# Bench-top heat sealer for pouch cells

**Who and why**
Battery laboratories and pilot lines need to close the top and side edges of aluminium-laminate pouches before filling. Hand irons give uneven seams and leaks.

**Sealing**
- Pouches up to 170 x 170 mm, cells up to 10 mm thick; edges may carry tabs
- Finished seam 0.15 to 0.3 mm thick, at least 5 mm wide, starting within 4 mm of the cell body
- Both faces heated, settable to 220 °C, held within 3 K, ready in 6 minutes
- At least 0.4 MPa on the seam over the whole range of site services
- Dwell 1 to 60 s; 300 seals an hour at 3 s
- Temperatures, dwell and pressing setting readable from the front

**Safety**
- Both hands hold the pouch, so our standard pedal starts it (24 V make contact, two-pin round connector, 20 mm barrel)
- The faces close only while the pedal is held, until the gap is under 4 mm
- They open if power or air fails
- Outer covers below 65 °C with the faces at 200 °C
- Earthing tested to IEC 60204-1

**Site and handling**
- Within 400 x 400 x 400 mm, open, with its fittings
- At most 45 kg, for a two-person lift
- 220 V, 50 Hz, at most 750 W; air at 5 to 7 bar through 8 mm hose
- Takes a 40 N hand load on any edge of the work surface, and a 100 N tug on hose or cord
- Indoors; wiped daily with alcohol

**Business**
- 300 a year
- Build cost under 1,200 euro
- We are a small machine builder with sheet-metal, welding, machining and assembly shops. Suppliers nearby do castings, mouldings, extrusions, rubber, springs, grinding, plating, painting, wiring and catalogue automation parts.

# The design

## What the seam asks for

A 170 mm pouch needs room at both ends, so I make the sealing face 200 x 6 mm, or 1,200 mm². At 0.4 MPa that takes 480 N, even at 5 bar. The seam may be 0.15 or 0.3 mm thick, so the press must set a force and not a position.

At 300 seals an hour each cycle has 12 s. Dwell takes 3 s, and 10 mm down and up at 50 mm/s takes 0.4 s. That leaves 8.6 s for the hands, so hand loading is enough.

## Air, pulling from below

A motor and screw would need a load cell or a spring pack to hold a force. An air cylinder does it with a regulator, and the site has air.

Two springs must lift the roughly 8 kg head when air fails. They push back with 107 N when shut, against 80 N of weight. A 40 mm bore at 5 bar gives 628 + 80 - 107 = 601 N, or 0.50 MPa. A 32 mm bore gives 402 + 80 - 107 = 375 N, or 0.31 MPa, and fails. At 7 bar the 40 mm bore puts 853 N on the seam.

The cylinder could stand on a bridge above the head. On this cabinet that comes to 346 mm for the open head, 20 for the bridge and 70 for the cylinder: 436 mm, over the limit. It would also hold an oiled rod seal over open pouches. So the cylinder hangs under the deck and pushes a yoke down, and two rods pull the crossbeam after it. The force closes through cylinder, yoke, rods, beam, jaws and deck. The cabinet carries none of it, and the deck bends only between the cylinder and the jaw's ends.

The yoke is 50 x 30 mm steel and bends about 0.015 mm at 880 N. The rods are 16 mm, each in two ball bushes with centres 49 mm apart. The seam lies 7 mm ahead of the rods, so with the pouch centred each bush sees 853 x 7 / (2 x 49) = 61 N, against a rating of 774 N. A short pouch at one end would load them far more, so pouches must be laid in the middle, which the table doesn't mark yet.

The deck is 15 mm steel. At 25 mm it would add 320 x 260 x 10 mm of steel, 6.5 kg, and take a 40 kg machine past 45 kg.

## One hard face, one soft

Two hard faces would have to stay parallel within a fraction of a 0.15 mm seam, and would bridge over a tab's step. So the lower jaw has a hard rib, and the upper jaw a 3 mm silicone strip in a dovetail. The strip stands 1 mm proud of its nose. Stops under the yoke allow 0.6 mm past first touch, which keeps rib and nose 0.4 mm apart. In normal work the air alone sets the force.

A rib in the middle of the 24 mm jaw would start 9 mm from its front, too far from the cell. I move it forward, so that it starts 2 mm behind the front. With 1 mm of clearance the seam is 3 mm from the cell.

## Heat where it belongs

The jaws are nickel-plated copper, which evens out the temperature along 200 mm better than aluminium or steel. Each weighs about 0.84 kg, so 180 K of heating takes 0.84 x 385 x 180 = 58 kJ. A 150 W cartridge needs 6.5 minutes before losses and fails. A 300 W one needs 3.2 minutes. Two of 400 W would break the 750 W limit.

The lower jaw lies on 15 mm of mica along its full length. The upper jaw touches only two 20 mm pads, 9 mm thick, so apart from its screws and dowels, under a fifth of its 206 mm length has a solid path for heat into the beam. Both stacks use the same 3 mm board.

Hot copper grows. Each jaw is fixed by one dowel and slides along a slot on a second, while sprung shoulder screws hold it against its mica. Each jaw has its own sensor, controller and 300 °C thermal fuse.

Between the end guards the lower jaw's rear would be bare over its whole 206 mm, and could burn a hand. A bent sheet on the deck stands 10 mm behind it. It ends level with the jaw's face, so that tabs pass over it.

## Hands, pedal and opening

The jaws open 10 mm: enough for an edge with tabs, but a fingertip can enter any gap over 4 mm. The pedal feeds the valve through a break contact of the timer. In automatic, a reed switch on the cylinder lets the timer take over only when the jaws are 1 mm from shut. The valve returns by spring, so a power cut opens the jaws.

Turning to manual ends a dwell, but doesn't open jaws that the pedal holds shut. So a latching stop button on the front breaks the one line that feeds the valve, and the jaws open. The reed switch then drops the holding relay, so letting the button out starts nothing unless the pedal is down. Then the jaws would close at once, so the circuit must be changed to demand a fresh press.

## A table for thick cells

A thick cell lies with its pocket down, so the table must drop. It moves from level with the seam to 12 mm below. One 18 mm post in a long collar costs less than two guided posts. The collar guides it over 69 mm. At 0.17 friction, with a hand at a front corner, 142 mm from the post, 2 x 0.17 x 142 / 69 = 0.70, and below 1 it doesn't jam. From 0.24 friction it would, so the fit must be tried wiped dry, and the collar lined if it sticks. The table is polished and chrome plated, for the foil and the alcohol.

## Making 300 a year within the cost

Casting the frame would need a pattern, and nearly every face would still be milled. The deck is therefore plasma cut, ground and milled. Beam, yoke, holders and table start as sawn bright flat bar, with straight sides and holes reached from few directions. Studs, collar and post are turned from free-cutting bar. Cabinet, covers and guards are laser cut and bent where needed, with reliefs where bends meet, then powder coated.

Controllers, timer, gauge, switches, cylinder, valve and air unit are catalogue parts. A circuit board of our own would have to repay its development over a few hundred machines. The hand valve at the inlet vents the machine when shut.

## Order of assembly

1. Weld foot bars and backing plate into the cabinet and paint it; press in nuts and standoffs.
2. Fit sockets, electrics, panel instruments and air unit.
3. On the bench, fit guides, cylinder, stop studs and lower jaw to the deck.
4. Push yoke and rods up through the bushes, then add springs and the finished beam. Tighten the yoke's nut last, so that the rods set its place.
5. Lower the press onto the cabinet; join five plugs and fit four hoses.
6. Add table and guards, test, and close the sides.

## Check against the brief

- **Pouch size:** met; 200 mm seal face, and the seam starts 190 mm behind the table's front edge.
- **Cell thickness:** met; 12 mm with the pocket down. Pocket up, the shut guard leaves only 9 mm above the seam.
- **Seam width and place:** met; 6 mm, 3 mm from the cell.
- **Seam thickness:** not shown; no stop is reset between 0.15 and 0.3 mm, but the strip's squeeze at 853 N must be worked out against the 0.75 mm that the stops allow on a 0.15 mm seam, and finished seams measured.
- **Pressure:** to be tested, both the average and the lowest value along the seam. At 5 bar the average is 0.50 MPa before seal friction and the stronger springs take their share.
- **Temperature:** the setting is met, up to 250 °C against 220; holding within 3 K is to be tested, as the silicone surface lags the copper.
- **Warm-up:** to be tested; 0.84 x 385 x 200 / 300 = 216 s, or 3.6 minutes, to 220 °C before losses.
- **Dwell and readings:** met; timer to 99.99 s, and temperatures, dwell and air pressure are read on the front. The regulator's knob is at the rear.
- **Output:** to be tested with operators; the machine uses 3.4 s of 12.
- **Pedal:** met for the socket, with two pins and a 20 mm barrel. The reed switch, set at 1 mm, keeps the 4 mm limit only while it works: stuck shut, it lets one tap close the jaws. A check that it opens between strokes must be added.
- **Opening on failure:** met for power. For air, missed: the springs have only 15 to 27 N to spare before friction. Cylinder seals can drag by more, so stronger springs must be sized on measured friction; at 5 bar their added force and the drag on closing may together take no more than 601 - 480 = 121 N off the seam.
- **Covers:** to be tested.
- **Earthing:** to be tested.
- **Size:** met; 353 x 360 x 346 mm open, and 388 mm deep as the timer's cover swings up.
- **Mass:** to be weighed; specified at 40 kg.
- **Power:** met; heaters, controllers and 24 V supply take at most about 2 x 300 + 2 x 5 + 15 = 625 W.
- **Air hose:** met; the inlet elbow takes 8 mm.
- **Alcohol:** to be tested; the acrylic display windows can craze, and would then need a film.
- **Table load:** met; 40 N at a corner, 142 mm out, puts about 12 MPa in the post at its keyway, against a yield above 200 MPa.
- **Tug on hose or cord:** to be tested.
- **Cost:** not costed, which must be done before release; bar, sheet and catalogue parts serve it.

Hazards stay open. The front guard's edge moves from 31 to 21 mm above the table at its lowest, so fingers can reach under it; hold-to-run is the protection, but a foot on the pedal doesn't clear the hands, so safe closing is missed. The head must come down at low pressure, and get full force only once the reed switch closes; this takes a second valve and regulator, and the low force is to be worked out. Above the guard behind the lower jaw 21 mm stays free while the jaws are open, so a finger can still reach over it and be burnt. It can also be crushed, as behind the rib the gap between the jaws shrinks from 15 to 5 mm. The guards there must be redrawn to let only tabs through. The strip is a wear part and ages fast above 220 °C. Only 22 mm separates jaw and guide rod, so heaters are changed with the jaw on the bench.

The stronger springs, the low-pressure approach, the redrawn guards, the table's mark, the demand for a fresh press and the check of the reed switch are not yet in the model that follows. I hold back its release until all are, and the cost is known.

design.py (build123d, millimetres) builds the pieces and their assembly, and ends with product, the parts list, where each made piece names the folder of its shop programs. Its other words: bodies: what moves as one, the first standing still; joins: how the copies of a body hold; joints: a tree, each at 0 in the pose drawn; after: joints that move first; holds_by: the pair that keeps a setting, or hand, or load; stops: copies that meet at the end of a range; springs: their two ends; cables: drawn only; order: each copy with the way it comes from, and how far; show: about six seconds of the product at work; comes_out: pulls right out; along: threaded on before the wire is fixed; carries: the load of its use; yearly: how many are made in a year; spec: the ratings, loads, sizes and flows of such a product; turn: leaves its place by turning; drives: what moves each axis; tools: tool points with their payload; harnesses: wires and cables with their ends, holds and runs, cut to length. Part 1 of 4:

FILE: design.py
"""Bench-top heat sealer for the top and side seams of pouch cells."""
import math

from build123d import *


# Threads
PITCH = {3: 0.5, 4: 0.7, 5: 0.8, 6: 1, 8: 1.25, 10: 1.5, 12: 1.75}
CLEAR = {3: 3.4, 4: 4.5, 5: 5.5, 6: 6.6, 8: 9, 10: 11}
HEAD_BORE = {4: 7.4, 5: 10, 6: 11, 8: 15}  # counterbores for ISO 4762 heads
CLINCH_HOLE = {4: 5.4, 5: 6.4}
G18, G18_PITCH, G18_DEPTH = 9.73, 0.907, 8.5  # ISO 228 G1/8
G14, G14_PITCH, G14_DEPTH = 13.16, 1.337, 12.5  # ISO 228 G1/4
SIDES = (-1, 1)

# Nuts as thread, flats and height; washers as bore, outside and thickness
NUT_4, THIN_NUT_10 = (4, 7, 3.2), (10, 16, 5)
LOCK_NUT_10 = (10, 16, 8.4, 3)  # and the height of its nylon ring
WASHER = {3: (3.2, 7, 0.5), 4: (4.3, 9, 0.8), 5: (5.3, 10, 1), 10: (10.5, 20, 2)}  # ISO 7089
WASHER_T = {d: size[2] for d, size in WASHER.items()}
LOCK_WASHER, PULL_WASHER = (4.1, 7.6, 0.9), (6.1, 9.9, 1.6)  # DIN 127 B and DIN 7980
WIDE_WASHER = (3.2, 9, 0.8)  # ISO 7093
DISC_SPRING, DISC_SPRING_H, DISCS = (5.2, 10, 0.4), 0.56, 5  # DIN 2093 B, pressed down from 0.7 to about 140 N; so many stand face to face on a screw
SHOULDER_D, SHOULDER_HEAD, SHOULDER_NECK, SHOULDER_THREAD = 5, (9, 4), (3, 2), 8  # shoulder screws with an M4 end

# Machined pieces
CORNER, EDGE = 1, 0.5  # chamfers on upright corners, and on edges and the mouths of seats
SLIP = 0.05  # comes off a shaft that slides in an H7 bore

# Cabinet
WIDTH, DEPTH = 320, 260
FOOT_H, FOOT_D, FOOT_TIP_D, FOOT_SEAT = 20, 27, 21, 5.6
FOOT_X, FOOT_Y = 132, 103
FOOT_SPOTS = [(i * FOOT_X, j * FOOT_Y) for i in SIDES for j in SIDES]
FOOT_BAR_W, FOOT_BAR_L, FOOT_BAR_T = 30, 250, 6.35  # leads the weight from the front and rear walls to the feet
CAB_H, CAB_T, CAB_R = 186, 2.28, 2
CAB_W = WIDTH - 2 * CAB_T
CAB_FLANGE = 22  # inward flanges for deck and side covers
BEND_RELIEF, FLANGE_GAP, SHEET_CORNER = 0.5, 1, 2
Y_FRONT, Y_REAR = -DEPTH / 2, DEPTH / 2
Z_FLOOR = FOOT_H + CAB_T
Z_MID = FOOT_H + CAB_H / 2
COVER_L, COVER_H = 256, 184
COVER_SPOTS = [(i * 117, j * 78) for i in SIDES for j in SIDES]
EARTH_STUD, EARTH_STUD_D, EARTH_STUD_L = (60, 116), 4, 16
EARTH_ZS = (Z_FLOOR, Z_FLOOR + WASHER_T[4] + LOCK_WASHER[2] + NUT_4[2])  # the supply's earth has a nut of its own, under that of the press

# Front panel, as (x, z)
ROW_UPPER, ROW_LOWER = 159, 89
TIMER_AT, GAUGE_AT = (-104, ROW_UPPER), (-104, ROW_LOWER)
CONTROLLERS_AT = [(0, ROW_UPPER), (0, ROW_LOWER)]
BUTTON_AT, SELECTOR_AT = (91, ROW_UPPER), (91, ROW_LOWER)
EMERGENCY_AT = (130, 140)  # its contacts clear the breaker's lever
METER, METER_CUT, METER_BODY, METER_FRONT = 48, 45.2, 44.6, 5  # IEC 61554 front and cut-out
CONTROLLER_DEPTH, TIMER_DEPTH, METER_CLAMPS = 66, 80, (30, 7)
INPUT_AT, INPUT_SOCKET = (-15, 14), (11.4, 12.6, 1.5)  # the controllers' thermocouple input takes a plug
TIMER_COVER_H, TIMER_PIVOT = 15, (26, 3)
SWITCH_HOLE, SWITCH_NOTCH = 22.4, (3.2, 13)  # IEC 60947-5-1
BEZEL_D, BEZEL_H, SWITCH_FACE = 29.5, 11, 26
BUTTON_H, BUTTON_TRAVEL = 15, 4
EMERGENCY_KNOB = (40, 17, 28)  # diameter, underside and top
HANDLE_H, HANDLE_BAR, HANDLE_OFF, SELECTOR_TURN = 24, (7.5, 27), 1, 90
SWITCH_DEPTH, SWITCH_CLAMPS = 45, (10, 30)
GAUGE_BEZEL, GAUGE_CASE, GAUGE_HOLE, GAUGE_DEPTH, GAUGE_SWEEP = 49, 41.5, 42, 24, 270
GAUGE_FITTING_L = 26

# Rear panel, as (x, z)
SOCKET_X = 122
SOCKETS_AT = [(SOCKET_X, 52), (SOCKET_X, ROW_LOWER)]  # mains below, pedal above
SOCKET_FLANGE, SOCKET_FLANGE_T, SOCKET_HOLE, SOCKET_PCD, SOCKET_SCREW = 34, 2, 19.4, 27, 3
SOCKET_BARREL, SOCKET_H, SOCKET_TAIL = 20, 11, 7
SOCKET_PITCH, SOCKET_PLATE_T = SOCKETS_AT[1][1] - SOCKETS_AT[0][1], 4.76  # their screws go into one plate inside
INSERT_D, INSERT_COLLAR = 16.5, (17.5, -4, 0)
SOCKET_SCREW_ANGLES, SOCKET_PIN_R, SOCKET_PIN_TAIL = (90, 210, 330), 4.5, 11
CAP_D, CAP_H, CAP_RING_TOP, CAP_ANGLE, CAP_PIVOT = 26, 13, 3, 38, (18, 6)
CAP_HINGE_W, CAP_KNUCKLE, CAP_PIN = 10, 5, 2
AIR_X, AIR_Z, AIR_OFF = -57, 134, 30  # middle of the air unit's pipe, and its distance from the wall
AIR_Y = Y_REAR + AIR_OFF
AIR_L, AIR_BODY, AIR_SPACING, BOWL_D, BOWL_TOP, BOWL_L = 94, 40, 54, 33, -25, 56
REGULATOR_X, OILER_X = AIR_X - AIR_SPACING / 2, AIR_X + AIR_SPACING / 2
REGULATOR_TOP, REGULATOR_NECK, RING_H, KNOB_SEAT, KNOB_H = 21, 30, 7, 30, 31
OILER_TOP, BOWL_WALL, DRAIN_D, GAUGE_PORT_Y = 20, 2, 7, 21
OIL_MARKS = range(8, 40, 6)  # below the bowl's rim
AIR_SCREW_UP, AIR_BRACKET_T = 31, 3
AIR_SCREWS = [(s * 7, AIR_SCREW_UP) for s in SIDES]
BACKING_L, BACKING_W, BACKING_T = 80, 56, 6.35  # spreads a pull on the air hose over the rear wall
SLIDE_VALVE_L, SLIDE_VALVE_LIP, SLEEVE_L, SLEEVE_TRAVEL = 56, 2, 32, 7
SLEEVE_SEAT = SLIDE_VALVE_L - SLIDE_VALVE_LIP - SLEEVE_TRAVEL - SLEEVE_L  # against the hexagon the valve is open
ELBOW_8, ELBOW_6, VALVE_ELBOW = (23, 23), (14, 21), (15.5, 23)  # tube axis above the seat, reach of the mouth
PUSH_IN, NIPPLE_HEX, NIPPLE_H = 15, 5, 9
NIPPLES = {G18: (13, 6), G14: (15, 7)}  # flats, and length of thread
INLET_X, OUTLET_X = AIR_X - AIR_L / 2, AIR_X + AIR_L / 2
GROMMET_HOLE = 12
GROMMETS_AT = [(OUTLET_X + ELBOW_8[0], AIR_Z), (AIR_X - 4, AIR_Z + BOWL_TOP)]  # the second, for the gauge hose

# Deck
DECK_T, DECK_EDGE = 15, 1
DECK_THREAD = 12  # of the M4 holes in its top
Z_UNDER = FOOT_H + CAB_H
Z_DECK = Z_UNDER + DECK_T
DECK_SPOTS, DECK_SINK = [(x, j * 120) for j in SIDES for x in (-150, 0, 150)], 5.2
HEAD_Y = 72
LEAD_SLOT_X, LEAD_SLOT = 108, (10, 38, 4)  # way down for the jaws' leads
DECK_EARTH = (48, 50)

# Jaws
SEAL_L, SEAL_W = 200, 6
JAW_L, JAW_W, JAW_H, RIB_H = 206, 24, 22, 2
MICA_T, LOWER_PLIES, UPPER_PLIES = 3, 5, 3  # the insulators are stacked from board thin enough for the laser
LOWER_MICA_T, UPPER_MICA_T = LOWER_PLIES * MICA_T, UPPER_PLIES * MICA_T
LOWER_HOLDER_W, LOWER_HOLDER_T, LOWER_MICA_W = 42, 10, 25
HOLDER_SPOTS, HOLDER_SINK = [(x, j * 16.5) for x in (-94, 0, 94) for j in SIDES], 3.5
UPPER_HOLDER_W, UPPER_HOLDER_T = 36, 12
UPPER_MICA_L, UPPER_MICA_W = 20, 30  # two pads with air between, to keep the jaw's heat out of the beam
STRIP_L, STRIP_H, NOSE_W, STRIP_SQUEEZE = 204, 3, 10, 0.2  # silicone strip in the upper jaw's nose
SEAL_AHEAD = (JAW_W - NOSE_W) / 2  # nose and rib stand at the jaws' front, so that the seam lies close to the cell
DOVETAIL = 60  # the groove's flanks keep the strip in when it swells, or sticks to a pouch
STRIP_STOP = (SEAL_AHEAD, JAW_H + RIB_H - WIDE_WASHER[1] / 2)  # a wide washer shuts each end of the groove
JAW_SCREW_X, JAW_SCREW_Y = 58, 7.5  # where an evenly loaded bar on two supports bends least
JAW_SPOTS = [(i * JAW_SCREW_X, j * JAW_SCREW_Y) for i in SIDES for j in SIDES]
LOWER_SHOULDER, UPPER_SHOULDER, JAW_THREAD = 20, 16, 10  # the shoulders are tightened on the jaw with 1 N m, and set the springs' height
LOWER_SINK = LOWER_HOLDER_T + LOWER_MICA_T + DISCS * DISC_SPRING_H - LOWER_SHOULDER
UPPER_SINK = UPPER_HOLDER_T + UPPER_MICA_T + DISCS * DISC_SPRING_H - UPPER_SHOULDER
GROWTH_HOLE, GROWTH_BORE = 6, 11  # the hot jaws grow, and take their sprung screws with them
DOWEL_D, DOWEL_PILOT, DOWEL_TIGHT, DOWEL_FREE = 4, 3.8, 3.98, 4.03  # ISO 2338 m6: pressed into the holders, free in jaws, deck and beam
DOWEL_SPOTS, DOWEL_SLOT = [(-23.5, 0), (80, 0)], (8, 4.05)  # a jaw is fixed at the first, and grows along a slot at the second
LOWER_DOWEL_L, UPPER_DOWEL_L, DOWEL_IN_JAW = 35, 30, 4
JAW_DOWEL_SEAT = DOWEL_IN_JAW + 1
DECK_DOWEL_SEAT = LOWER_DOWEL_L - DOWEL_IN_JAW - LOWER_MICA_T - LOWER_HOLDER_T + 1
BEAM_DOWEL_SEAT = UPPER_DOWEL_L - DOWEL_IN_JAW - UPPER_MICA_T - UPPER_HOLDER_T + 1
REAMER_RUN_OUT = 0.6  # a dowel's seat is drilled so much deeper than it is reamed
HEATER_D, HEATER_L, HEATER_UP = 10, 200, 13  # axis above the jaw's back
HEATER_PLUG_D, HEATER_PLUG_IN, HEATER_PLUG_OUT = 9, 3, 5  # the ceramic that its leads leave by
HEATER_SCREW_X, HEATER_SCREW_L = 97, 6  # bears on the unheated end
PROBE_Y, PROBE_UP, PROBE_HEAD = 6, 5, 4  # thermocouple in the left end, thermal fuse in the right
PROBE_D, PROBE_L, PROBE_HOLE, PROBE_THREAD = 3, 25, 3.2, 8
FUSE_D, FUSE_L, FUSE_HOLE = 4, 20, 4.1
FUSE_NECK_D, FUSE_NECK_L = 3, 5  # the seal that its leads leave by
KEEPER_W, KEEPER_T, KEEPER_SLOT, KEEPER_SCREW = 20, 2, 3.2, (-3, 4)  # shuts the fuse in by its shoulder
END_THREAD = 7  # of the M3 holes in the jaws' ends
JAW_EARTH_X = 93
SEAL_Y = HEAD_Y - SEAL_AHEAD
Z_LOWER_JAW = Z_DECK + LOWER_HOLDER_T + LOWER_MICA_T
Z_SEAL = Z_LOWER_JAW + JAW_H + RIB_H
Z_UPPER_JAW = Z_SEAL + STRIP_H + JAW_H
Z_UPPER_HOLDER = Z_UPPER_JAW + UPPER_MICA_T

# Crossbeam
BEAM_L, BEAM_W, BEAM_H = 298, 38, 20
Z_BEAM = Z_UPPER_HOLDER + UPPER_HOLDER_T
Z_TOP = Z_BEAM + BEAM_H
PULL_XS, PULL_SINK = (-94, -47, 0, 47, 94), 11.1  # these screws draw the holder flat against the beam, with 5 N m
JACK_XS, JACK_D, JACK_L = (-70.5, 70.5), 12, 16  # to level the jaw, one of them lowers its end of the holder by up to 0.2
GUARD_SCREW_XS, GUARD_SCREW_DOWN, GUARD_THREAD = (-125, 0, 125), 12.5, 8
BEAM_EARTH = (109, 13)  # in its underside

# Drive
STROKE = 10  # takes a pouch's edge with its tabs, and keeps the opening under a finger's 12
OVERTRAVEL = 0.6  # the stops lie so far past the strip's first touch: the air sets the force, and they only keep nose and rib apart
ROD_X, ROD_SINK = 133, 8.5
ROD_D, ROD_SPIGOT, ROD_THREAD, ROD_CHAMFER = 16, 5, 16, 1  # LM16 shafting, h6
BUSH_D, BUSH_L, BUSH_GROOVES = 28, 37, (27, 1.6, 26.5)  # LM16; its ring grooves' root, width and span
SPACER_BORE, SPACER_L, SPACER_HOLE = 23, 12, 7  # grease chamber between the two bushes of a rod
GUIDE_D, GUIDE_L, GUIDE_FLANGE, GUIDE_FLANGE_D, GUIDE_FLANGE_T = 34, 87, 38, 51, 8
GUIDE_SHOULDER, GUIDE_THROAT, SPRING_SEAT = 3, 17, (22, 2)
GUIDE_SPOTS = [(i * 15, j * 15) for i in SIDES for j in SIDES]
CIRCLIP_GROOVE, CIRCLIP_SLOT, CIRCLIP_T = 29.4, 1.3, 1.2  # DIN 472, 28 x 1.2
BUSH_ZS = (GUIDE_SHOULDER - BUSH_L, GUIDE_SHOULDER - 2 * BUSH_L - SPACER_L)
GREASE_D, GREASE_THREAD, GREASE_ANGLE = 6, 5.5, -45  # DIN 71412 nipple, reached with the side cover off
GREASE_Z = BUSH_ZS[0] - SPACER_L / 2
CYL_BORE, CYL_SIDE, CYL_L, CYL_ROD, CYL_NOSE, CYL_PORT = 40, 54.5, 70, 12, 7, 8.2  # ISO 21287
CYL_SPOTS = [(i * 19, j * 19) for i in SIDES for j in SIDES]
T_SLOT, T_SLOT_MOUTH, PISTON_IN = (3, 6.5), (4.5, 5.3), 22  # sensor slots as height and width; the drawn-in piston's middle from the rear face
REED_L, REED_H, REED_PLAY = 24, 6, 0.2  # the switch is set to close 1 before the hot jaws meet
REED_ENDS, REED_SCREW_L, REED_CABLE = 8, 5, 2.8  # its screw and its cable stand so far from its middle
YOKE_L, YOKE_W, YOKE_H, YOKE_CORNER = 296, 50, 30, 3  # bends about 0.015 at full force
STUD_FLATS, STUD_NECK = 17, 23
STUD_ENDS = (8, PITCH[8], 12), (10, PITCH[10], YOKE_H + 16)  # upper and lower thread as size, pitch and length
Z_PISTON = Z_UNDER - CYL_L - CYL_NOSE - STROKE
Z_YOKE = Z_PISTON - STUD_NECK - YOKE_H
ROD_L = Z_BEAM - Z_YOKE - YOKE_H + 2 * ROD_SPIGOT
STOP_X, STOP_HOLE, STOP_FLATS, STOP_HEX_L = 88, 11.5, 13, 95
STOP_ENDS = (8, PITCH[8], 13), (10, 1, 60)
Z_STOP = Z_YOKE - OVERTRAVEL
RELIEF_DEPTH, RELIEF_WIDTH, HEX_BEVEL = 0.7, 2, 30  # the studs' thread reliefs in pitches, and the angle on their corners
CENTRE_D, CENTRE_DEPTH = 3, 2.6  # 60 degree centre hole in their long ends and in the table post
SPRING_D, SPRING_WIRE, SPRING_COILS, SPRING_FREE = 21, 1.8, 24, 174  # without air the pair holds the 80 N head open, with 95 N
Z_SPRING = Z_DECK + GUIDE_FLANGE_T - SPRING_SEAT[1]
LEAD_ROD_X, LEAD_ROD_Y, LEAD_ROD_D, LEAD_ROD_L, LEAD_ROD_IN = 109, -15, 4, 145, 8  # carries the upper jaw's leads
LEAD_ROD_THREAD, LEAD_ROD_CHAMFER, LEAD_ROD_TAPPED = 14, 0.5, LEAD_ROD_IN + 2
LEAD_TIE_ZS = (Z_SEAL - 12, Z_UNDER - STROKE - 8)
LEAD_SPAN = LEAD_TIE_ZS[0] - LEAD_TIE_ZS[1]  # the leads are pulled straight along the rod and then tied, so that they ride clear of the deck's slot
AIR_BAR, AIR_BAR_MOST = 6, 7  # usual and highest setting

# Guards
GUARD_T, GUARD_R = 1.52, 1.5
GUARD_L, GUARD_H = 303, 57
SKIRT_H, SKIRT_X = 17, 110  # the ends stay inside the lower guards over the stroke
VENT, VENT_X, VENT_PITCH, VENT_DOWN = (36.5, 5.3), 72.5, 10.5, 28.5
NAME_PLATE, NAME_PLATE_T = (80, 56, 4.5), 0.76
LOWER_GUARD_X, LOWER_GUARD_L, LOWER_GUARD_W, LOWER_GUARD_H, LOWER_GUARD_FOOT = 108, 47.5, 47, 65.5, 12.5
LOWER_GUARD_SPOTS, LOWER_GUARD_BEVEL = [(x, 30) for x in (9.5, 40.5)], 5
JAW_GUARD_L, JAW_GUARD_H = 2 * LOWER_GUARD_X - 2, LOWER_HOLDER_T + LOWER_MICA_T + JAW_H  # level with the jaw's face, so that tabs pass over it
JAW_GUARD_SPOTS = [(s * 80, 30) for s in SIDES]

# Table
TABLE_W, TABLE_D, TABLE_T = JAW_L, 185, 10
TABLE_Y, TABLE_GAP = -30, 3  # the post's place, and the gap to the hot jaw
TABLE_UP, TABLE_DOWN = 2, 10  # travel
Z_TABLE = Z_SEAL - TABLE_UP
TABLE_AHEAD = TABLE_Y - (HEAD_Y - JAW_W / 2 - TABLE_GAP - TABLE_D / 2)  # its middle before the post
TABLE_SCREW_XS, TABLE_COUNTERSINK, TABLE_SCREW_SINK = (-7, 7), 9.2, 0.1  # ISO 10642 M4, just under the face
POST_D = 18
POST_L, POST_HEAD, POST_THREAD = 100, (26, 12), 8
COLLAR_D, COLLAR_H, COLLAR_SCREW_X, COLLAR_SINK = 42, 10, 16, 4.4
COLLAR_SPIGOT, COLLAR_SPIGOT_L = 24, 60  # so long a guide doesn't jam when the table is lifted by its edge
LOCK_D, LOCK_L, Z_LOCK = 6, 12, Z_DECK + COLLAR_H / 2
KEYWAY, KEYWAY_DEPTH = (TABLE_UP + TABLE_DOWN + LOCK_D, LOCK_D + 0.2), 2  # its ends limit the travel
KEYWAY_DOWN = Z_TABLE - TABLE_T - Z_LOCK - (TABLE_DOWN - TABLE_UP) / 2

# Mounting plate and what it carries, as (x, y)
PLATE_L, PLATE_W, PLATE_T, PLATE_R = 300, 212, 4.76, 5  # thick enough to tap M4
STANDOFF_D, STANDOFF_L = 7.1, 10
STANDOFF_SPOTS = [(i * 100, j * 99) for i in SIDES for j in SIDES]
Z_PLATE = FOOT_H + STANDOFF_L + PLATE_T
SINK_AT, SINK_L, SINK_W, SINK_H, SINK_FOOT = (-101, -50), 94, 60, 15, 3  # heat sink of both relays
SINK_HOLES = [(-25, s * 35) for s in SIDES]
SSR_XS, SSR_PITCH, SSR_BASE, SSR_H, SSR_TERMINAL = (-23.5, 23.5), 47.6, 3, 23, (24.5, 12.7, 17)
VALVE_AT, VALVE_T, VALVE_TALL, VALVE_GLAND = (-39, 10), 18, 27, (74, 28)
VALVE_HOLES, VALVE_OUTLETS, VALVE_EXHAUSTS = [(-8, -9), (8, -9)], (-9.5, 9.5), (-16, 16)
RAIL_X, RAIL_Y, RAIL_L = 77, -22, 144
RAIL_W, RAIL_H, RAIL_T, RAIL_TROUGH = 35, 7.5, 1, 27  # EN 60715
RAIL_SCREW_XS, RAIL_PLAY, RAIL_RECESS, END_STOP_SCREW_L = (-45, 45), 0.2, 5.5, 25
END_STOP_W, TERMINAL_W, RELAY_W, SUPPLY_W, BREAKER_W = 8, 5.2, 15.8, 17.5, 35.6
TERMINAL_L, RELAY_L, SUPPLY_L, BREAKER_L = 48, 78, 90, 85
CLAMP_ZS = (22, 12)  # wire entries above a rail device's back
TERMINAL_NETS = ("H1", "N1", "N2", "H2", "L1", "L2", "+24V", "0V", "START", "SHUT")
TERMINALS = len(TERMINAL_NETS)
TERMINAL_SHOULDER, TERMINAL_NOSE, TERMINAL_H, END_PLATE_T = 37, 33, 47.5, 2.2
BRIDGED = [TERMINAL_NETS.index(net) for net in ("N1", "L1")]  # each to the next terminal
BRIDGE_BAR, BRIDGE_PIN = (3, 6), (2, 16)  # width and height
TERMINAL_XS = [RAIL_X - RAIL_L / 2 + 4 + END_STOP_W + (k + 0.5) * TERMINAL_W for k in range(TERMINALS)]
RELAY_X = TERMINAL_XS[-1] + (TERMINAL_W + RELAY_W) / 2
SUPPLY_X = RELAY_X + (RELAY_W + SUPPLY_W) / 2
BREAKER_X = SUPPLY_X + (SUPPLY_W + BREAKER_W) / 2
END_STOP_XS = (TERMINAL_XS[0] - (TERMINAL_W + END_STOP_W) / 2 - END_PLATE_T, BREAKER_X + (BREAKER_W + END_STOP_W) / 2)
Z_RAIL_DEVICE = Z_PLATE + RAIL_H - RAIL_RECESS

# Saddles for cable ties, as (x, y, the way the wires run in degrees)
SADDLE_H, SADDLE_SEAT, SADDLE_REACH = 6, 1.5, 9
PLATE_SADDLES = [(-39, -98, 0), (6, -98, 0), (67, -98, 0), (122, 76, 90), (63, 44, 0), (34, 70, 270)]
DECK_SADDLES = [(-76, 10, 180), (76, 10, 0), (-68, 64, 90), (68, 64, 90), (-50, -6, 90)]

# Adhesive pad for a cable tie inside the front wall, as (x, z)
TIE_PAD, TIE_PAD_H = 19, 4.6
TIMER_PAD_AT = (TIMER_AT[0] / 2, 140)  # leads the timer's wires up the wall

LOW = (Align.CENTER, Align.CENTER, Align.MIN)
HIGH = (Align.CENTER, Align.CENTER, Align.MAX)
# Where a piece's or a hole's own +z points
UP, DOWN = Rot(0, 0, 0), Rot(180, 0, 0)
FRONT, REAR = Rot(90, 0, 0), Rot(90, 180, 0)
SIDEWAYS = {-1: Rot(0, -90, 0), 1: Rot(0, 90, 0)}


def at(x, y, z, facing=UP, turn=0):
    return Pos(x, y, z) * facing * Rot(0, 0, turn)


def on_front(spot, out=0):
    return at(spot[0], Y_FRONT - out, spot[1], FRONT)


def on_rear(spot, out=0):
    return at(spot[0], Y_REAR + out, spot[1], REAR)


def polar(r, angle):
    return r * math.cos(math.radians(angle)), r * math.sin(math.radians(angle))


SOCKET_SCREW_SPOTS = [polar(SOCKET_PCD / 2, a) for a in SOCKET_SCREW_ANGLES]


# Features, used inside BuildPart at the current locations


def disc(d, z0, z1, mode=Mode.ADD):
    with Locations((0, 0, z0)):
        Cylinder(d / 2, z1 - z0, align=LOW, mode=mode)


def block(x, y, z0, z1, mode=Mode.ADD):
    with Locations((0, 0, z0)):
        Box(x, y, z1 - z0, align=LOW, mode=mode)


def bore(d, depth):
    Cylinder(d / 2, depth, align=HIGH, mode=Mode.SUBTRACT)


def counterbore(d, depth, sink_d, sink):
    bore(d, depth)
    bore(sink_d, sink)


def tap_drill(d):
    return round(d - PITCH[d], 1)


def pilot_depth(d, depth):
    """A blind hole is drilled three pitches deeper than its thread."""
    return depth + 3 * PITCH[d]


def blind_thread(d, depth):
    counterbore(tap_drill(d), pilot_depth(d, depth), d, depth)


def dowel_seat(depth):
    counterbore(DOWEL_PILOT, depth + REAMER_RUN_OUT, DOWEL_FREE, depth)


def seat(d, depth):
    """An H7 bore with a lead-in."""
    bore(d, depth)
    Cone(d / 2, d / 2 + EDGE, EDGE, align=HIGH, mode=Mode.SUBTRACT)


def hexagon(flats, z):
    with BuildSketch(Plane.XY.offset(z)) as outline:
        RegularPolygon(flats / 2, 6, major_radius=False)
    return outline.sketch


def rounded(x, y, r, z):
    with BuildSketch(Plane.XY.offset(z)) as outline:
        RectangleRounded(x, y, r)
    return outline.sketch


def folded(plane, size, t, r, opening, opening_at):
    """The section of a sheet folded round a rectangle of that outer size, less an opening."""
    with BuildSketch(plane) as section:
        RectangleRounded(*size, r + t)
        RectangleRounded(size[0] - 2 * t, size[1] - 2 * t, r, mode=Mode.SUBTRACT)
        with Locations(opening_at):
            Rectangle(*opening, mode=Mode.SUBTRACT)
    return section.sketch


def half_section(*points):
    """An outline of (radius, z) to revolve about z."""
    with BuildSketch(Plane.XZ) as section:
        Polygon(*points, align=None)
    return section.sketch


def top_edges(builder):
    return builder.edges().group_by(Axis.Z)[-1]


def bottom_edges(builder):
    return builder.edges().group_by(Axis.Z)[0]


# Cabinet


def make_cabinet():
    """Floor, front and rear from one blank; the origin is under the middle of the floor."""
    bend = CAB_R + CAB_T
    mouth = DEPTH - 2 * CAB_FLANGE
    with BuildPart() as cabinet:
        shell = folded(Plane.YZ.shift_origin((0, 0, CAB_H / 2)), (DEPTH, CAB_H), CAB_T, CAB_R, (mouth, CAB_H), (0, CAB_H / 2))
        extrude(shell, CAB_W / 2 - bend, both=True)
        uprights = folded(Plane.XY.offset(bend + BEND_RELIEF), (CAB_W, DEPTH), CAB_T, CAB_R, (WIDTH, mouth), (0, 0))
        extrude(uprights, CAB_H - 2 * (bend + BEND_RELIEF))  # open reliefs where two bends meet
        lips = folded(Plane.XZ.shift_origin((0, 0, CAB_H / 2)), (CAB_W, CAB_H), CAB_T, CAB_R, (WIDTH, CAB_H), (0, CAB_FLANGE))
        extrude(lips, mouth / 2 - FLANGE_GAP, both=True)  # stiffen the floor
        with GridLocations(0, DEPTH - CAB_FLANGE - bend - FLANGE_GAP, 1, 2):  # the top flanges reach over the uprights
            block(CAB_W, CAB_FLANGE - bend - FLANGE_GAP, CAB_H - CAB_T, CAB_H)
        with BuildSketch(Plane.XZ.offset(-Y_FRONT).shift_origin((0, Y_FRONT, -FOOT_H))):
            with Locations(TIMER_AT, *CONTROLLERS_AT):
                Rectangle(METER_CUT, METER_CUT)
            with Locations(GAUGE_AT):
                Circle(GAUGE_HOLE / 2)
            with Locations(BUTTON_AT, SELECTOR_AT, EMERGENCY_AT):
                Circle(SWITCH_HOLE / 2)
                Rectangle(*SWITCH_NOTCH, align=(Align.CENTER, Align.MIN))
        extrude(amount=-CAB_T, mode=Mode.SUBTRACT)
        with BuildSketch(Plane.XZ.offset(-Y_REAR).shift_origin((0, Y_REAR, -FOOT_H))):
            with Locations(*SOCKETS_AT):
                Circle(SOCKET_HOLE / 2)
                with Locations(*SOCKET_SCREW_SPOTS):
                    Circle(CLEAR[SOCKET_SCREW] / 2)
            with Locations(*GROMMETS_AT):
                Circle(GROMMET_HOLE / 2)
            with Locations(*[(AIR_X + x, AIR_Z + z) for x, z in AIR_SCREWS]):
                Circle(CLEAR[5] / 2)
        extrude(amount=CAB_T, mode=Mode.SUBTRACT)
        with Locations(*[at(s * CAB_W / 2, y, CAB_H / 2 + z, SIDEWAYS[s]) for s in SIDES for y, z in COVER_SPOTS]):
            bore(CLINCH_HOLE[4], CAB_T)
        with Locations(*[(x, y, CAB_H) for x, y in DECK_SPOTS]):
            bore(CLINCH_HOLE[5], CAB_T)
        with Locations(*[(x, y, CAB_T) for x, y in FOOT_SPOTS]):
            bore(CLEAR[5], CAB_T)
        with Locations(*[(x, y, CAB_T) for x, y in STANDOFF_SPOTS]):
            bore(STANDOFF_D, CAB_T)
        with Locations((*EARTH_STUD, CAB_T)):
            bore(EARTH_STUD_D, CAB_T)
    return cabinet.part


def make_foot_bar():
    """Lies on the floor from wall to wall, and is tapped for two feet."""
    with BuildPart() as bar:
        with BuildSketch():
            RectangleRounded(FOOT_BAR_W, FOOT_BAR_L, SHEET_CORNER)
        extrude(amount=FOOT_BAR_T)
        with Locations(*[(0, s * FOOT_Y, FOOT_BAR_T) for s in SIDES]):
            bore(5, FOOT_BAR_T)
    return bar.part


def make_backing_plate():
    """Lies inside the rear wall, and is tapped for the air unit's bracket."""
    with BuildPart() as plate:
        with BuildSketch():
            RectangleRounded(BACKING_L, BACKING_W, SHEET_CORNER)
        extrude(amount=BACKING_T)
        with Locations(*[(x, 0, BACKING_T) for x, _ in AIR_SCREWS]):
            bore(5, BACKING_T)
    return plate.part


SOCKET_THREADS = [(x, y + k * SOCKET_PITCH) for k in (0, 1) for x, y in SOCKET_SCREW_SPOTS]


def make_socket_plate():
    """Takes the screws of both sockets, where a spanner has no room; the origin is on the lower one's axis."""
    with BuildPart() as plate:
        with BuildSketch():
            with Locations((0, SOCKET_PITCH / 2)):
                SlotCenterToCenter(SOCKET_PITCH, SOCKET_FLANGE + 2, rotation=90)
                with GridLocations(0, SOCKET_PITCH, 1, 2):
                    Circle(SOCKET_HOLE / 2, mode=Mode.SUBTRACT)
        extrude(amount=SOCKET_PLATE_T)
        with Locations(*[(x, y, SOCKET_PLATE_T) for x, y in SOCKET_THREADS]):
            bore(SOCKET_SCREW, SOCKET_PLATE_T)
    return plate.part


def make_side_cover():
    with BuildPart() as cover:
        with BuildSketch():
            RectangleRounded(COVER_L, COVER_H, SHEET_CORNER)
            with Locations(*COVER_SPOTS):
                Circle(CLEAR[4] / 2, mode=Mode.SUBTRACT)
        extrude(amount=CAB_T)
    return cover.part


VALVE_PLACE, SINK_PLACE = at(*VALVE_AT, Z_PLATE, turn=-90), at(*SINK_AT, Z_PLATE)
VALVE_SCREW_SPOTS = [(VALVE_AT[0] + y, VALVE_AT[1] - x) for x, y in VALVE_HOLES]
SINK_SCREW_SPOTS = [(SINK_AT[0] + x, SINK_AT[1] + y) for x, y in SINK_HOLES]
SSR_HOLES = [(x, s * SSR_PITCH / 2) for x in SSR_XS for s in SIDES]
RAIL_SCREW_SPOTS = [(RAIL_X + x, RAIL_Y) for x in RAIL_SCREW_XS]
PLATE_THREADS = {4: SINK_SCREW_SPOTS + RAIL_SCREW_SPOTS, 3: VALVE_SCREW_SPOTS + [(x, y) for x, y, _ in PLATE_SADDLES]}


def make_mounting_plate():
    with BuildPart() as plate:
        with BuildSketch():
            RectangleRounded(PLATE_L, PLATE_W, PLATE_R)
            with Locations(*STANDOFF_SPOTS):
                Circle(CLEAR[4] / 2, mode=Mode.SUBTRACT)
            for d, spots in PLATE_THREADS.items():
                with Locations(*spots):
                    Circle(d / 2, mode=Mode.SUBTRACT)
        extrude(amount=PLATE_T)
    return plate.part


# Deck and drive


GUIDE_SEATS = [(s * ROD_X, HEAD_Y) for s in SIDES]
LEAD_SLOT_SPOTS = [(s * LEAD_SLOT_X, HEAD_Y) for s in SIDES]
STOP_SPOTS = [(s * STOP_X, HEAD_Y) for s in SIDES]
DECK_DOWELS = [(x, HEAD_Y + y) for x, y in DOWEL_SPOTS]
DECK_TOP_THREADS = [
    *[(s * COLLAR_SCREW_X, TABLE_Y) for s in SIDES],
    *[(u + x, v + y) for u, v in GUIDE_SEATS for x, y in GUIDE_SPOTS],
    *[(x, HEAD_Y + y) for x, y in HOLDER_SPOTS],
    *[(s * (LOWER_GUARD_X + x), HEAD_Y + y) for s in SIDES for x, y in LOWER_GUARD_SPOTS],
    *[(x, HEAD_Y + y) for x, y in JAW_GUARD_SPOTS],
]
DECK_BLIND_THREADS = {  # in the underside, as size, depth and places
    "cylinder": (5, 10, [(x, HEAD_Y + y) for x, y in CYL_SPOTS]),
    "earth screw": (4, 9, [DECK_EARTH]),
    "saddles": (3, 6, [(x, y) for x, y, _ in DECK_SADDLES]),
}


def make_deck():
    """The frame of the press; the origin is under its middle."""
    with BuildPart() as deck:
        block(WIDTH, DEPTH, 0, DECK_T)
        chamfer(deck.edges().filter_by(Axis.Z), CORNER)
        chamfer(top_edges(deck), DECK_EDGE)
        with BuildSketch():
            with Locations(*LEAD_SLOT_SPOTS):
                RectangleRounded(*LEAD_SLOT)
        extrude(amount=DECK_T, mode=Mode.SUBTRACT)
        chamfer(deck.edges(Select.LAST).filter_by(Plane.XY), EDGE)
        with Locations(*[(x, y, DECK_T) for x, y in DECK_SPOTS]):
            counterbore(CLEAR[5], DECK_T, HEAD_BORE[5], DECK_SINK)
        with Locations((0, TABLE_Y, DECK_T)):
            seat(COLLAR_SPIGOT, DECK_T)
        with Locations(*[(x, y, DECK_T) for x, y in GUIDE_SEATS]):
            seat(GUIDE_D, DECK_T)
        with Locations(*[(x, y, DECK_T) for x, y in DECK_TOP_THREADS]):
            counterbore(tap_drill(4), DECK_T, 4, DECK_THREAD)
        with Locations(*[(x, y, DECK_T) for x, y in STOP_SPOTS]):
            bore(8, DECK_T)
        with Locations(*[(x, y, DECK_T) for x, y in DECK_DOWELS]):
            dowel_seat(DECK_DOWEL_SEAT)
        for d, depth, spots in DECK_BLIND_THREADS.values():
            with Locations(*[at(x, y, 0, DOWN) for x, y in spots]):
                blind_thread(d, depth)
    return deck.part


GREASE_PORT = Rot(0, 0, GREASE_ANGLE) * at(GUIDE_D / 2, 0, GREASE_Z, SIDEWAYS[1])


def make_guide_sleeve():
    """Hangs through the deck by its flange, whose seat lies on z = 0; both bushes go in from below."""
    with BuildPart() as sleeve:
        disc(GUIDE_FLANGE_D, 0, GUIDE_FLANGE_T)
        chamfer(top_edges(sleeve), EDGE)
        block(GUIDE_FLANGE, GUIDE_FLANGE, 0, GUIDE_FLANGE_T, Mode.INTERSECT)
        disc(GUIDE_D - SLIP, -GUIDE_L, 0)
        chamfer(bottom_edges(sleeve), CORNER)
        with Locations(at(0, 0, -GUIDE_L, DOWN)):
            seat(BUSH_D, GUIDE_L + GUIDE_SHOULDER)  # LM16 bushes
        disc(CIRCLIP_GROOVE, BUSH_ZS[1] - CIRCLIP_SLOT, BUSH_ZS[1], Mode.SUBTRACT)  # DIN 472 circlip
        with Locations((0, 0, GUIDE_FLANGE_T)):
            counterbore(GUIDE_THROAT, GUIDE_FLANGE_T, *SPRING_SEAT)
            with Locations(*GUIDE_SPOTS):
                bore(CLEAR[4], GUIDE_FLANGE_T)
        with Locations(GREASE_PORT):
            bore(GREASE_D, GUIDE_D / 2)
    return sleeve.part


def make_bush_spacer():
    """The grease nipple's tip stands in the cross hole, and keeps it in line."""
    with BuildPart() as spacer:
        disc(BUSH_D - 2 * SLIP, 0, SPACER_L)
        chamfer(spacer.edges().filter_by(GeomType.CIRCLE), EDGE)
        disc(SPACER_BORE, 0, SPACER_L, Mode.SUBTRACT)
        with Locations(at(BUSH_D / 2, 0, SPACER_L / 2, SIDEWAYS[1])):
            bore(SPACER_HOLE, BUSH_D / 2)
    return spacer.part


def rod_seats(height):
    """Recesses that locate both guide rods in the face at z = 0, and their screws from the other face."""
    with GridLocations(2 * ROD_X, 0, 2, 1):
        with Locations(DOWN):
            seat(ROD_D, ROD_SPIGOT)
        with Locations((0, 0, height)):
            counterbore(CLEAR[8], height, HEAD_BORE[8], ROD_SINK)


BEAM_THREADS = [*[(s * LEAD_ROD_X, LEAD_ROD_Y) for s in SIDES], BEAM_EARTH]


def make_crossbeam():
    with BuildPart() as beam:
        block(BEAM_L, BEAM_W, 0, BEAM_H)
        chamfer(beam.edges().filter_by(Axis.Z), CORNER)
        rod_seats(BEAM_H)
        with Locations(*[(x, 0, BEAM_H) for x in PULL_XS]):
            counterbore(CLEAR[6], BEAM_H, HEAD_BORE[6], PULL_SINK)
        with Locations(*[(x, 0, BEAM_H) for x in JACK_XS]):
            bore(JACK_D, BEAM_H)
        with Locations(*[at(x, y, 0, DOWN) for x, y in DOWEL_SPOTS]):
            dowel_seat(BEAM_DOWEL_SEAT)
        with Locations(*[at(x, s * BEAM_W / 2, BEAM_H - GUARD_SCREW_DOWN, facing) for x in GUARD_SCREW_XS for s, facing in zip(SIDES, (FRONT, REAR))]):
            blind_thread(5, GUARD_THREAD)
        with Locations(*[at(x, y, 0, DOWN) for x, y in BEAM_THREADS]):
            blind_thread(LEAD_ROD_D, LEAD_ROD_TAPPED)
    return beam.part


def make_yoke():
    with BuildPart() as yoke:
        block(YOKE_L, YOKE_W, 0, YOKE_H)
        chamfer(yoke.edges().filter_by(Axis.Z), YOKE_CORNER)
        with Locations(at(0, 0, YOKE_H, DOWN)):
            rod_seats(YOKE_H)
        with Locations((0, 0, YOKE_H)):
            bore(CLEAR[10], YOKE_H)  # the play lets the piston rod find its own line
            with GridLocations(2 * STOP_X, 0, 2, 1):
                bore(STOP_HOLE, YOKE_H)
    return yoke.part


def make_guide_rod():
    with BuildPart() as rod:
        disc(ROD_D, 0, ROD_L)
        chamfer(rod.edges().filter_by(GeomType.CIRCLE), ROD_CHAMFER)
        with Locations(at(0, 0, ROD_L), at(0, 0, 0, DOWN)):
            blind_thread(8, ROD_THREAD)
    return rod.part


def male_thread(d, pitch, length):
    """The half section of a threaded end that stands on a shoulder at z = 0, with its relief and lead-in."""
    r, deep, wide = d / 2, RELIEF_DEPTH * pitch, RELIEF_WIDTH * pitch
    return half_section((0, 0), (r - deep, 0), (r - deep, wide), (r, wide), (r, length - deep), (r - deep, length), (0, length))


def hexagon_stud(flats, neck, ends):
    """A hexagon that hangs from z = 0, with a thread at each end."""
    r = flats / 2
    bevel = r * math.tan(math.radians(HEX_BEVEL))
    with BuildPart() as stud:
        extrude(hexagon(flats, -neck), neck)
        revolve(half_section((0, 0), (0, -neck), (r - EDGE, -neck), (flats - EDGE, bevel - neck), (flats - EDGE, -bevel), (r - EDGE, 0)), mode=Mode.INTERSECT)
        revolve(male_thread(*ends[0]))
        revolve(at(0, 0, -neck, DOWN) * male_thread(*ends[1]))
        with Locations((0, 0, -neck - ends[1][2])):
            Cone(CENTRE_D / 2, 0, CENTRE_DEPTH, align=LOW, mode=Mode.SUBTRACT)
    return stud.part


def make_rod_stud():
    """Joins the piston rod, at z = 0, to the yoke."""
    return hexagon_stud(STUD_FLATS, STUD_NECK, STUD_ENDS)


def make_stop_stud():
    """Hangs from the deck, at z = 0; the yoke lands on nuts on its M10 x 1 thread."""
    return hexagon_stud(STOP_FLATS, STOP_HEX_L, STOP_ENDS)


def make_balance_spring():
    with BuildPart() as spring:
        disc(SPRING_D, 0, Z_BEAM - Z_SPRING)
        disc(SPRING_D - 2 * SPRING_WIRE, 0, Z_BEAM - Z_SPRING, Mode.SUBTRACT)
    return spring.part


def make_lead_rod():
    with BuildPart() as rod:
        disc(LEAD_ROD_D, -LEAD_ROD_L, 0)
        chamfer(rod.edges().filter_by(GeomType.CIRCLE), LEAD_ROD_CHAMFER)
    return rod.part


# Jaws


def flank_threads(rear):
    """The M4 for the earth screw, its spare and the heater's set screw, as x and side; rear is the sign of y on the machine's rear side."""
    return [(JAW_EARTH_X, rear), (-JAW_EARTH_X, rear), (HEATER_SCREW_X, -rear)]


def jaw_bores(rear):
    """What both jaws have; the jaw's back lies on z = 0."""
    with Locations(at(JAW_L / 2, 0, HEATER_UP, SIDEWAYS[1])):
        bore(HEATER_D, JAW_L)  # H7, right through so that a dead heater can be driven out
    with Locations(at(-JAW_L / 2, PROBE_Y, PROBE_UP, SIDEWAYS[-1])):
        bore(PROBE_HOLE, PROBE_L)
        blind_thread(6, PROBE_THREAD)  # M6 thermocouple
    with Locations(at(JAW_L / 2, PROBE_Y, PROBE_UP, SIDEWAYS[1])):
        bore(FUSE_HOLE, FUSE_L)
    with Locations(at(JAW_L / 2, *KEEPER_SCREW, SIDEWAYS[1])):
        blind_thread(3, END_THREAD)
    with Locations(*[at(x, y, 0, DOWN) for x, y in JAW_SPOTS]):
        blind_thread(4, JAW_THREAD)
    with Locations(at(*DOWEL_SPOTS[0], 0, DOWN)):
        dowel_seat(JAW_DOWEL_SEAT)
    with BuildSketch(mode=Mode.PRIVATE) as slot:
        with Locations(DOWEL_SPOTS[1]):
            SlotOverall(*DOWEL_SLOT)
    extrude(slot.sketch, JAW_DOWEL_SEAT, mode=Mode.SUBTRACT)
    facing = {-1: FRONT, 1: REAR}
    with Locations(*[at(x, s * JAW_W / 2, HEATER_UP, facing[s]) for x, s in flank_threads(rear)]):
        bore(4, JAW_W / 2)


def make_lower_jaw():
    with BuildPart() as jaw:
        block(JAW_L, JAW_W, 0, JAW_H)
        with Locations((0, -SEAL_AHEAD)):
            block(SEAL_L, SEAL_W, JAW_H, JAW_H + RIB_H)
        jaw_bores(1)
    return jaw.part


def strip_section(width):
    """A dovetail foot on z = 0, under a face of that width."""
    half = [(width / 2 + RIB_H / math.tan(math.radians(DOVETAIL)), 0), (width / 2, RIB_H), (width / 2, STRIP_H)]
    return half + [(-y, z) for y, z in reversed(half)]


STRIP_STOP_PLACES = [at(s * JAW_L / 2, *STRIP_STOP, SIDEWAYS[s]) for s in SIDES]


def make_upper_jaw():
    """Built back down like the lower jaw, and turned over in the machine."""
    with BuildPart() as jaw:
        block(JAW_L, JAW_W, 0, JAW_H)
        with Locations((0, SEAL_AHEAD)):
            block(JAW_L, NOSE_W, JAW_H, JAW_H + RIB_H)
        with BuildSketch(Plane.YZ.shift_origin((0, SEAL_AHEAD, JAW_H))):
            Polygon(*strip_section(SEAL_W - STRIP_SQUEEZE), align=None)
        extrude(amount=JAW_L / 2, both=True, mode=Mode.SUBTRACT)
        with Locations(*STRIP_STOP_PLACES):
            blind_thread(3, END_THREAD)
        jaw_bores(-1)
    return jaw.part


def make_soft_strip():
    with BuildPart() as strip:
        with BuildSketch(Plane.YZ):
            Polygon(*strip_section(SEAL_W), align=None)
        extrude(amount=STRIP_L / 2, both=True)
    return strip.part


def make_fuse_keeper():
    """Lies on the jaw's right end, from its back at y = 0 up to the heater, whose ceramic plug keeps it from turning."""
    with BuildPart() as keeper:
        with BuildSketch():
            RectangleRounded(KEEPER_W, HEATER_UP, CORNER, align=(Align.CENTER, Align.MIN))
            for spot, d in (((0, HEATER_UP), HEATER_PLUG_D + 0.2), (KEEPER_SCREW, CLEAR[3])):
                with Locations(spot):
                    Circle(d / 2, mode=Mode.SUBTRACT)
            with Locations((KEEPER_W / 2, PROBE_UP)):
                SlotCenterToCenter(KEEPER_W - 2 * PROBE_Y, KEEPER_SLOT, mode=Mode.SUBTRACT)
        extrude(amount=KEEPER_T)
    return keeper.part


def insulator(length, width, spots):
    with BuildPart() as board:
        with BuildSketch():
            Rectangle(length, width)
            with Locations(*spots):
                Circle(GROWTH_HOLE / 2, mode=Mode.SUBTRACT)
        extrude(amount=MICA_T)
    return board.part


def make_lower_insulator():
    return insulator(JAW_L, LOWER_MICA_W, JAW_SPOTS + DOWEL_SPOTS)

def make_upper_insulator():
    return insulator(UPPER_MICA_L, UPPER_MICA_W, [(0, s * JAW_SCREW_Y) for s in SIDES])


def make_lower_holder():
    with BuildPart() as holder:
        block(JAW_L, LOWER_HOLDER_W, 0, LOWER_HOLDER_T)
        chamfer(holder.edges().filter_by(Axis.Z), CORNER)
        chamfer(top_edges(holder), EDGE)
        with Locations(*[(x, y, LOWER_HOLDER_T) for x, y in HOLDER_SPOTS]):
            counterbore(CLEAR[4], LOWER_HOLDER_T, HEAD_BORE[4], HOLDER_SINK)
        with Locations(*[at(x, y, 0, DOWN) for x, y in JAW_SPOTS]):
            counterbore(GROWTH_HOLE, LOWER_HOLDER_T, GROWTH_BORE, LOWER_SINK)
        with Locations(*[(x, y, LOWER_HOLDER_T) for x, y in DOWEL_SPOTS]):
            bore(DOWEL_TIGHT, LOWER_HOLDER_T)
    return holder.part


def make_upper_holder():
    with BuildPart() as holder:
        block(JAW_L, UPPER_HOLDER_W, 0, UPPER_HOLDER_T)
        chamfer(holder.edges().filter_by(Axis.Z), CORNER)
        with Locations(*[(x, 0, UPPER_HOLDER_T) for x in PULL_XS]):
            bore(6, UPPER_HOLDER_T)
        with Locations(*[(x, y, UPPER_HOLDER_T) for x, y in JAW_SPOTS]):
            counterbore(GROWTH_HOLE, UPPER_HOLDER_T, GROWTH_BORE, UPPER_SINK)
        with Locations(*[(x, y, UPPER_HOLDER_T) for x, y in DOWEL_SPOTS]):
            bore(DOWEL_TIGHT, UPPER_HOLDER_T)
    return holder.part


# Guards


def make_front_guard():
    """Wraps the crossbeam's front and ends; the origin is the middle of the beam's top."""
    front = -BEAM_W / 2 - GUARD_T
    with BuildPart() as guard:
        section = folded(Plane.XY.shift_origin((0, front + BEAM_W, 0)), (GUARD_L, 2 * BEAM_W), GUARD_T, GUARD_R, (WIDTH, BEAM_W), (0, BEAM_W / 2))
        extrude(section, -GUARD_H - SKIRT_H)
        with BuildSketch(Plane.XZ.offset(-front)):
            with Locations((0, -GUARD_H - SKIRT_H)):
                RectangleRounded(2 * SKIRT_X, 2 * SKIRT_H, GUARD_R)
            with Locations((0, -VENT_DOWN)):
                with GridLocations(2 * VENT_X, VENT_PITCH, 2, 3):
                    SlotOverall(*VENT)
            with Locations(*[(x, -GUARD_SCREW_DOWN) for x in GUARD_SCREW_XS]):
                Circle(CLEAR[5] / 2)
        extrude(amount=-GUARD_T, mode=Mode.SUBTRACT)
    return guard.part


def make_rear_guard():
    """The origin is the middle of its top edge."""
    with BuildPart() as guard:
        with BuildSketch():
            RectangleRounded(GUARD_L, GUARD_H + SKIRT_H, GUARD_R, align=(Align.CENTER, Align.MAX))
            with Locations((0, -GUARD_H - SKIRT_H)):
                RectangleRounded(2 * SKIRT_X, 2 * SKIRT_H, GUARD_R, mode=Mode.SUBTRACT)
            with Locations(*[(x, -GUARD_SCREW_DOWN) for x in GUARD_SCREW_XS]):
                Circle(CLEAR[5] / 2, mode=Mode.SUBTRACT)
        extrude(amount=GUARD_T)
    return guard.part


def make_name_plate():
    """The origin is its screw hole."""
    with BuildPart() as plate:
        with BuildSketch():
            with Locations((0, GUARD_SCREW_DOWN - GUARD_H / 2)):
                RectangleRounded(*NAME_PLATE)
            Circle(CLEAR[5] / 2, mode=Mode.SUBTRACT)
        extrude(amount=NAME_PLATE_T)
    return plate.part


def make_right_guard():
    """A U round the head's end with a foot at the rear; the origin is on the deck, in the middle of its open side."""
    bend, rear = GUARD_R + GUARD_T, LOWER_GUARD_W / 2
    with BuildPart() as guard:
        walls = folded(Plane.XY, (2 * LOWER_GUARD_L, LOWER_GUARD_W), GUARD_T, GUARD_R, (2 * LOWER_GUARD_L, DEPTH), (-LOWER_GUARD_L, 0))
        extrude(walls, LOWER_GUARD_H)
        with Locations((0, rear)):
            block(2 * LOWER_GUARD_L, 2 * (bend + GUARD_T), 0, bend + BEND_RELIEF, Mode.SUBTRACT)  # relief where the foot's bend meets the corner
        corners = top_edges(guard).group_by(Axis.X)[0].sort_by(Axis.Y)
        chamfer(corners[0], LOWER_GUARD_BEVEL)
        fillet(top_edges(guard).group_by(Axis.X)[0], SHEET_CORNER)
        foot = LOWER_GUARD_FOOT + GUARD_T
        heel = folded(Plane.YZ.shift_origin((0, rear + LOWER_GUARD_FOOT, foot)), (2 * foot, 2 * foot), GUARD_T, GUARD_R, (4 * foot, 2 * foot), (0, foot))
        extrude(split(heel, Plane.XZ.offset(-rear - GUARD_R - 1), mode=Mode.PRIVATE), LOWER_GUARD_L - bend, dir=(1, 0, 0))
        with BuildSketch() as sole:
            with Locations((0, rear + LOWER_GUARD_FOOT)):
                Rectangle(LOWER_GUARD_L, LOWER_GUARD_FOOT - GUARD_R - BEND_RELIEF, align=(Align.MIN, Align.MAX))
            fillet(sole.vertices().group_by(Axis.Y)[-1], SHEET_CORNER)
            with Locations(*LOWER_GUARD_SPOTS):
                Circle(CLEAR[4] / 2, mode=Mode.SUBTRACT)
        extrude(amount=GUARD_T)
    return guard.part


def make_jaw_guard():
    """An L behind the lower jaw, in line with the end guards' rear walls; the origin is on the deck, under the jaw's middle."""
    foot, heel = LOWER_GUARD_FOOT + GUARD_T, LOWER_GUARD_W / 2 + LOWER_GUARD_FOOT
    with BuildPart() as guard:
        section = folded(Plane.YZ.shift_origin((0, heel, JAW_GUARD_H)), (2 * foot, 2 * JAW_GUARD_H), GUARD_T, GUARD_R, (4 * foot, 2 * JAW_GUARD_H), (0, JAW_GUARD_H))
        extrude(section, JAW_GUARD_L / 2, both=True)
        with Locations((0, heel + foot)):
            block(WIDTH, 2 * foot, 0, JAW_GUARD_H, Mode.SUBTRACT)
        fillet(top_edges(guard).filter_by(Axis.Y), SHEET_CORNER)
        fillet(guard.edges().filter_by(Axis.Z).group_by(Axis.Y)[-1], SHEET_CORNER)
        with Locations(*[(x, y, GUARD_T) for x, y in JAW_GUARD_SPOTS]):
            bore(CLEAR[4], GUARD_T)
    return guard.part


def make_left_guard():
    right = make_right_guard()
    with BuildPart() as guard:
        mirror(right, Plane.YZ)
    return guard.part


# Table


def make_table():
    """The origin is on its face, over the post."""
    with BuildPart() as table:
        with Locations((0, -TABLE_AHEAD)):
            block(TABLE_W, TABLE_D, -TABLE_T, 0)
        chamfer(table.edges().filter_by(Axis.Z), CORNER)
        chamfer(top_edges(table), EDGE)
        with Locations(*[(x, 0) for x in TABLE_SCREW_XS]):
            CounterSinkHole(CLEAR[4] / 2, TABLE_COUNTERSINK / 2, counter_sink_angle=90)
    return table.part


def make_table_post():
    """The origin is under the table."""
    with BuildPart() as post:
        disc(POST_HEAD[0], -POST_HEAD[1], 0)
        chamfer(post.edges().filter_by(GeomType.CIRCLE), EDGE)
        disc(POST_D - SLIP, -POST_L, 0)
        chamfer(bottom_edges(post), CORNER)
        with Locations((0, 0, -POST_L)):
            Cone(CENTRE_D / 2, 0, CENTRE_DEPTH, align=LOW, mode=Mode.SUBTRACT)
        with Locations(*[(x, 0) for x in TABLE_SCREW_XS]):
            blind_thread(4, POST_THREAD)
        with BuildSketch(Plane.XZ.offset(POST_D / 2)):  # keyway for the set screw
            with Locations((0, -KEYWAY_DOWN)):
                SlotOverall(*KEYWAY, rotation=90)
        extrude(amount=-KEYWAY_DEPTH, mode=Mode.SUBTRACT)
    return post.part
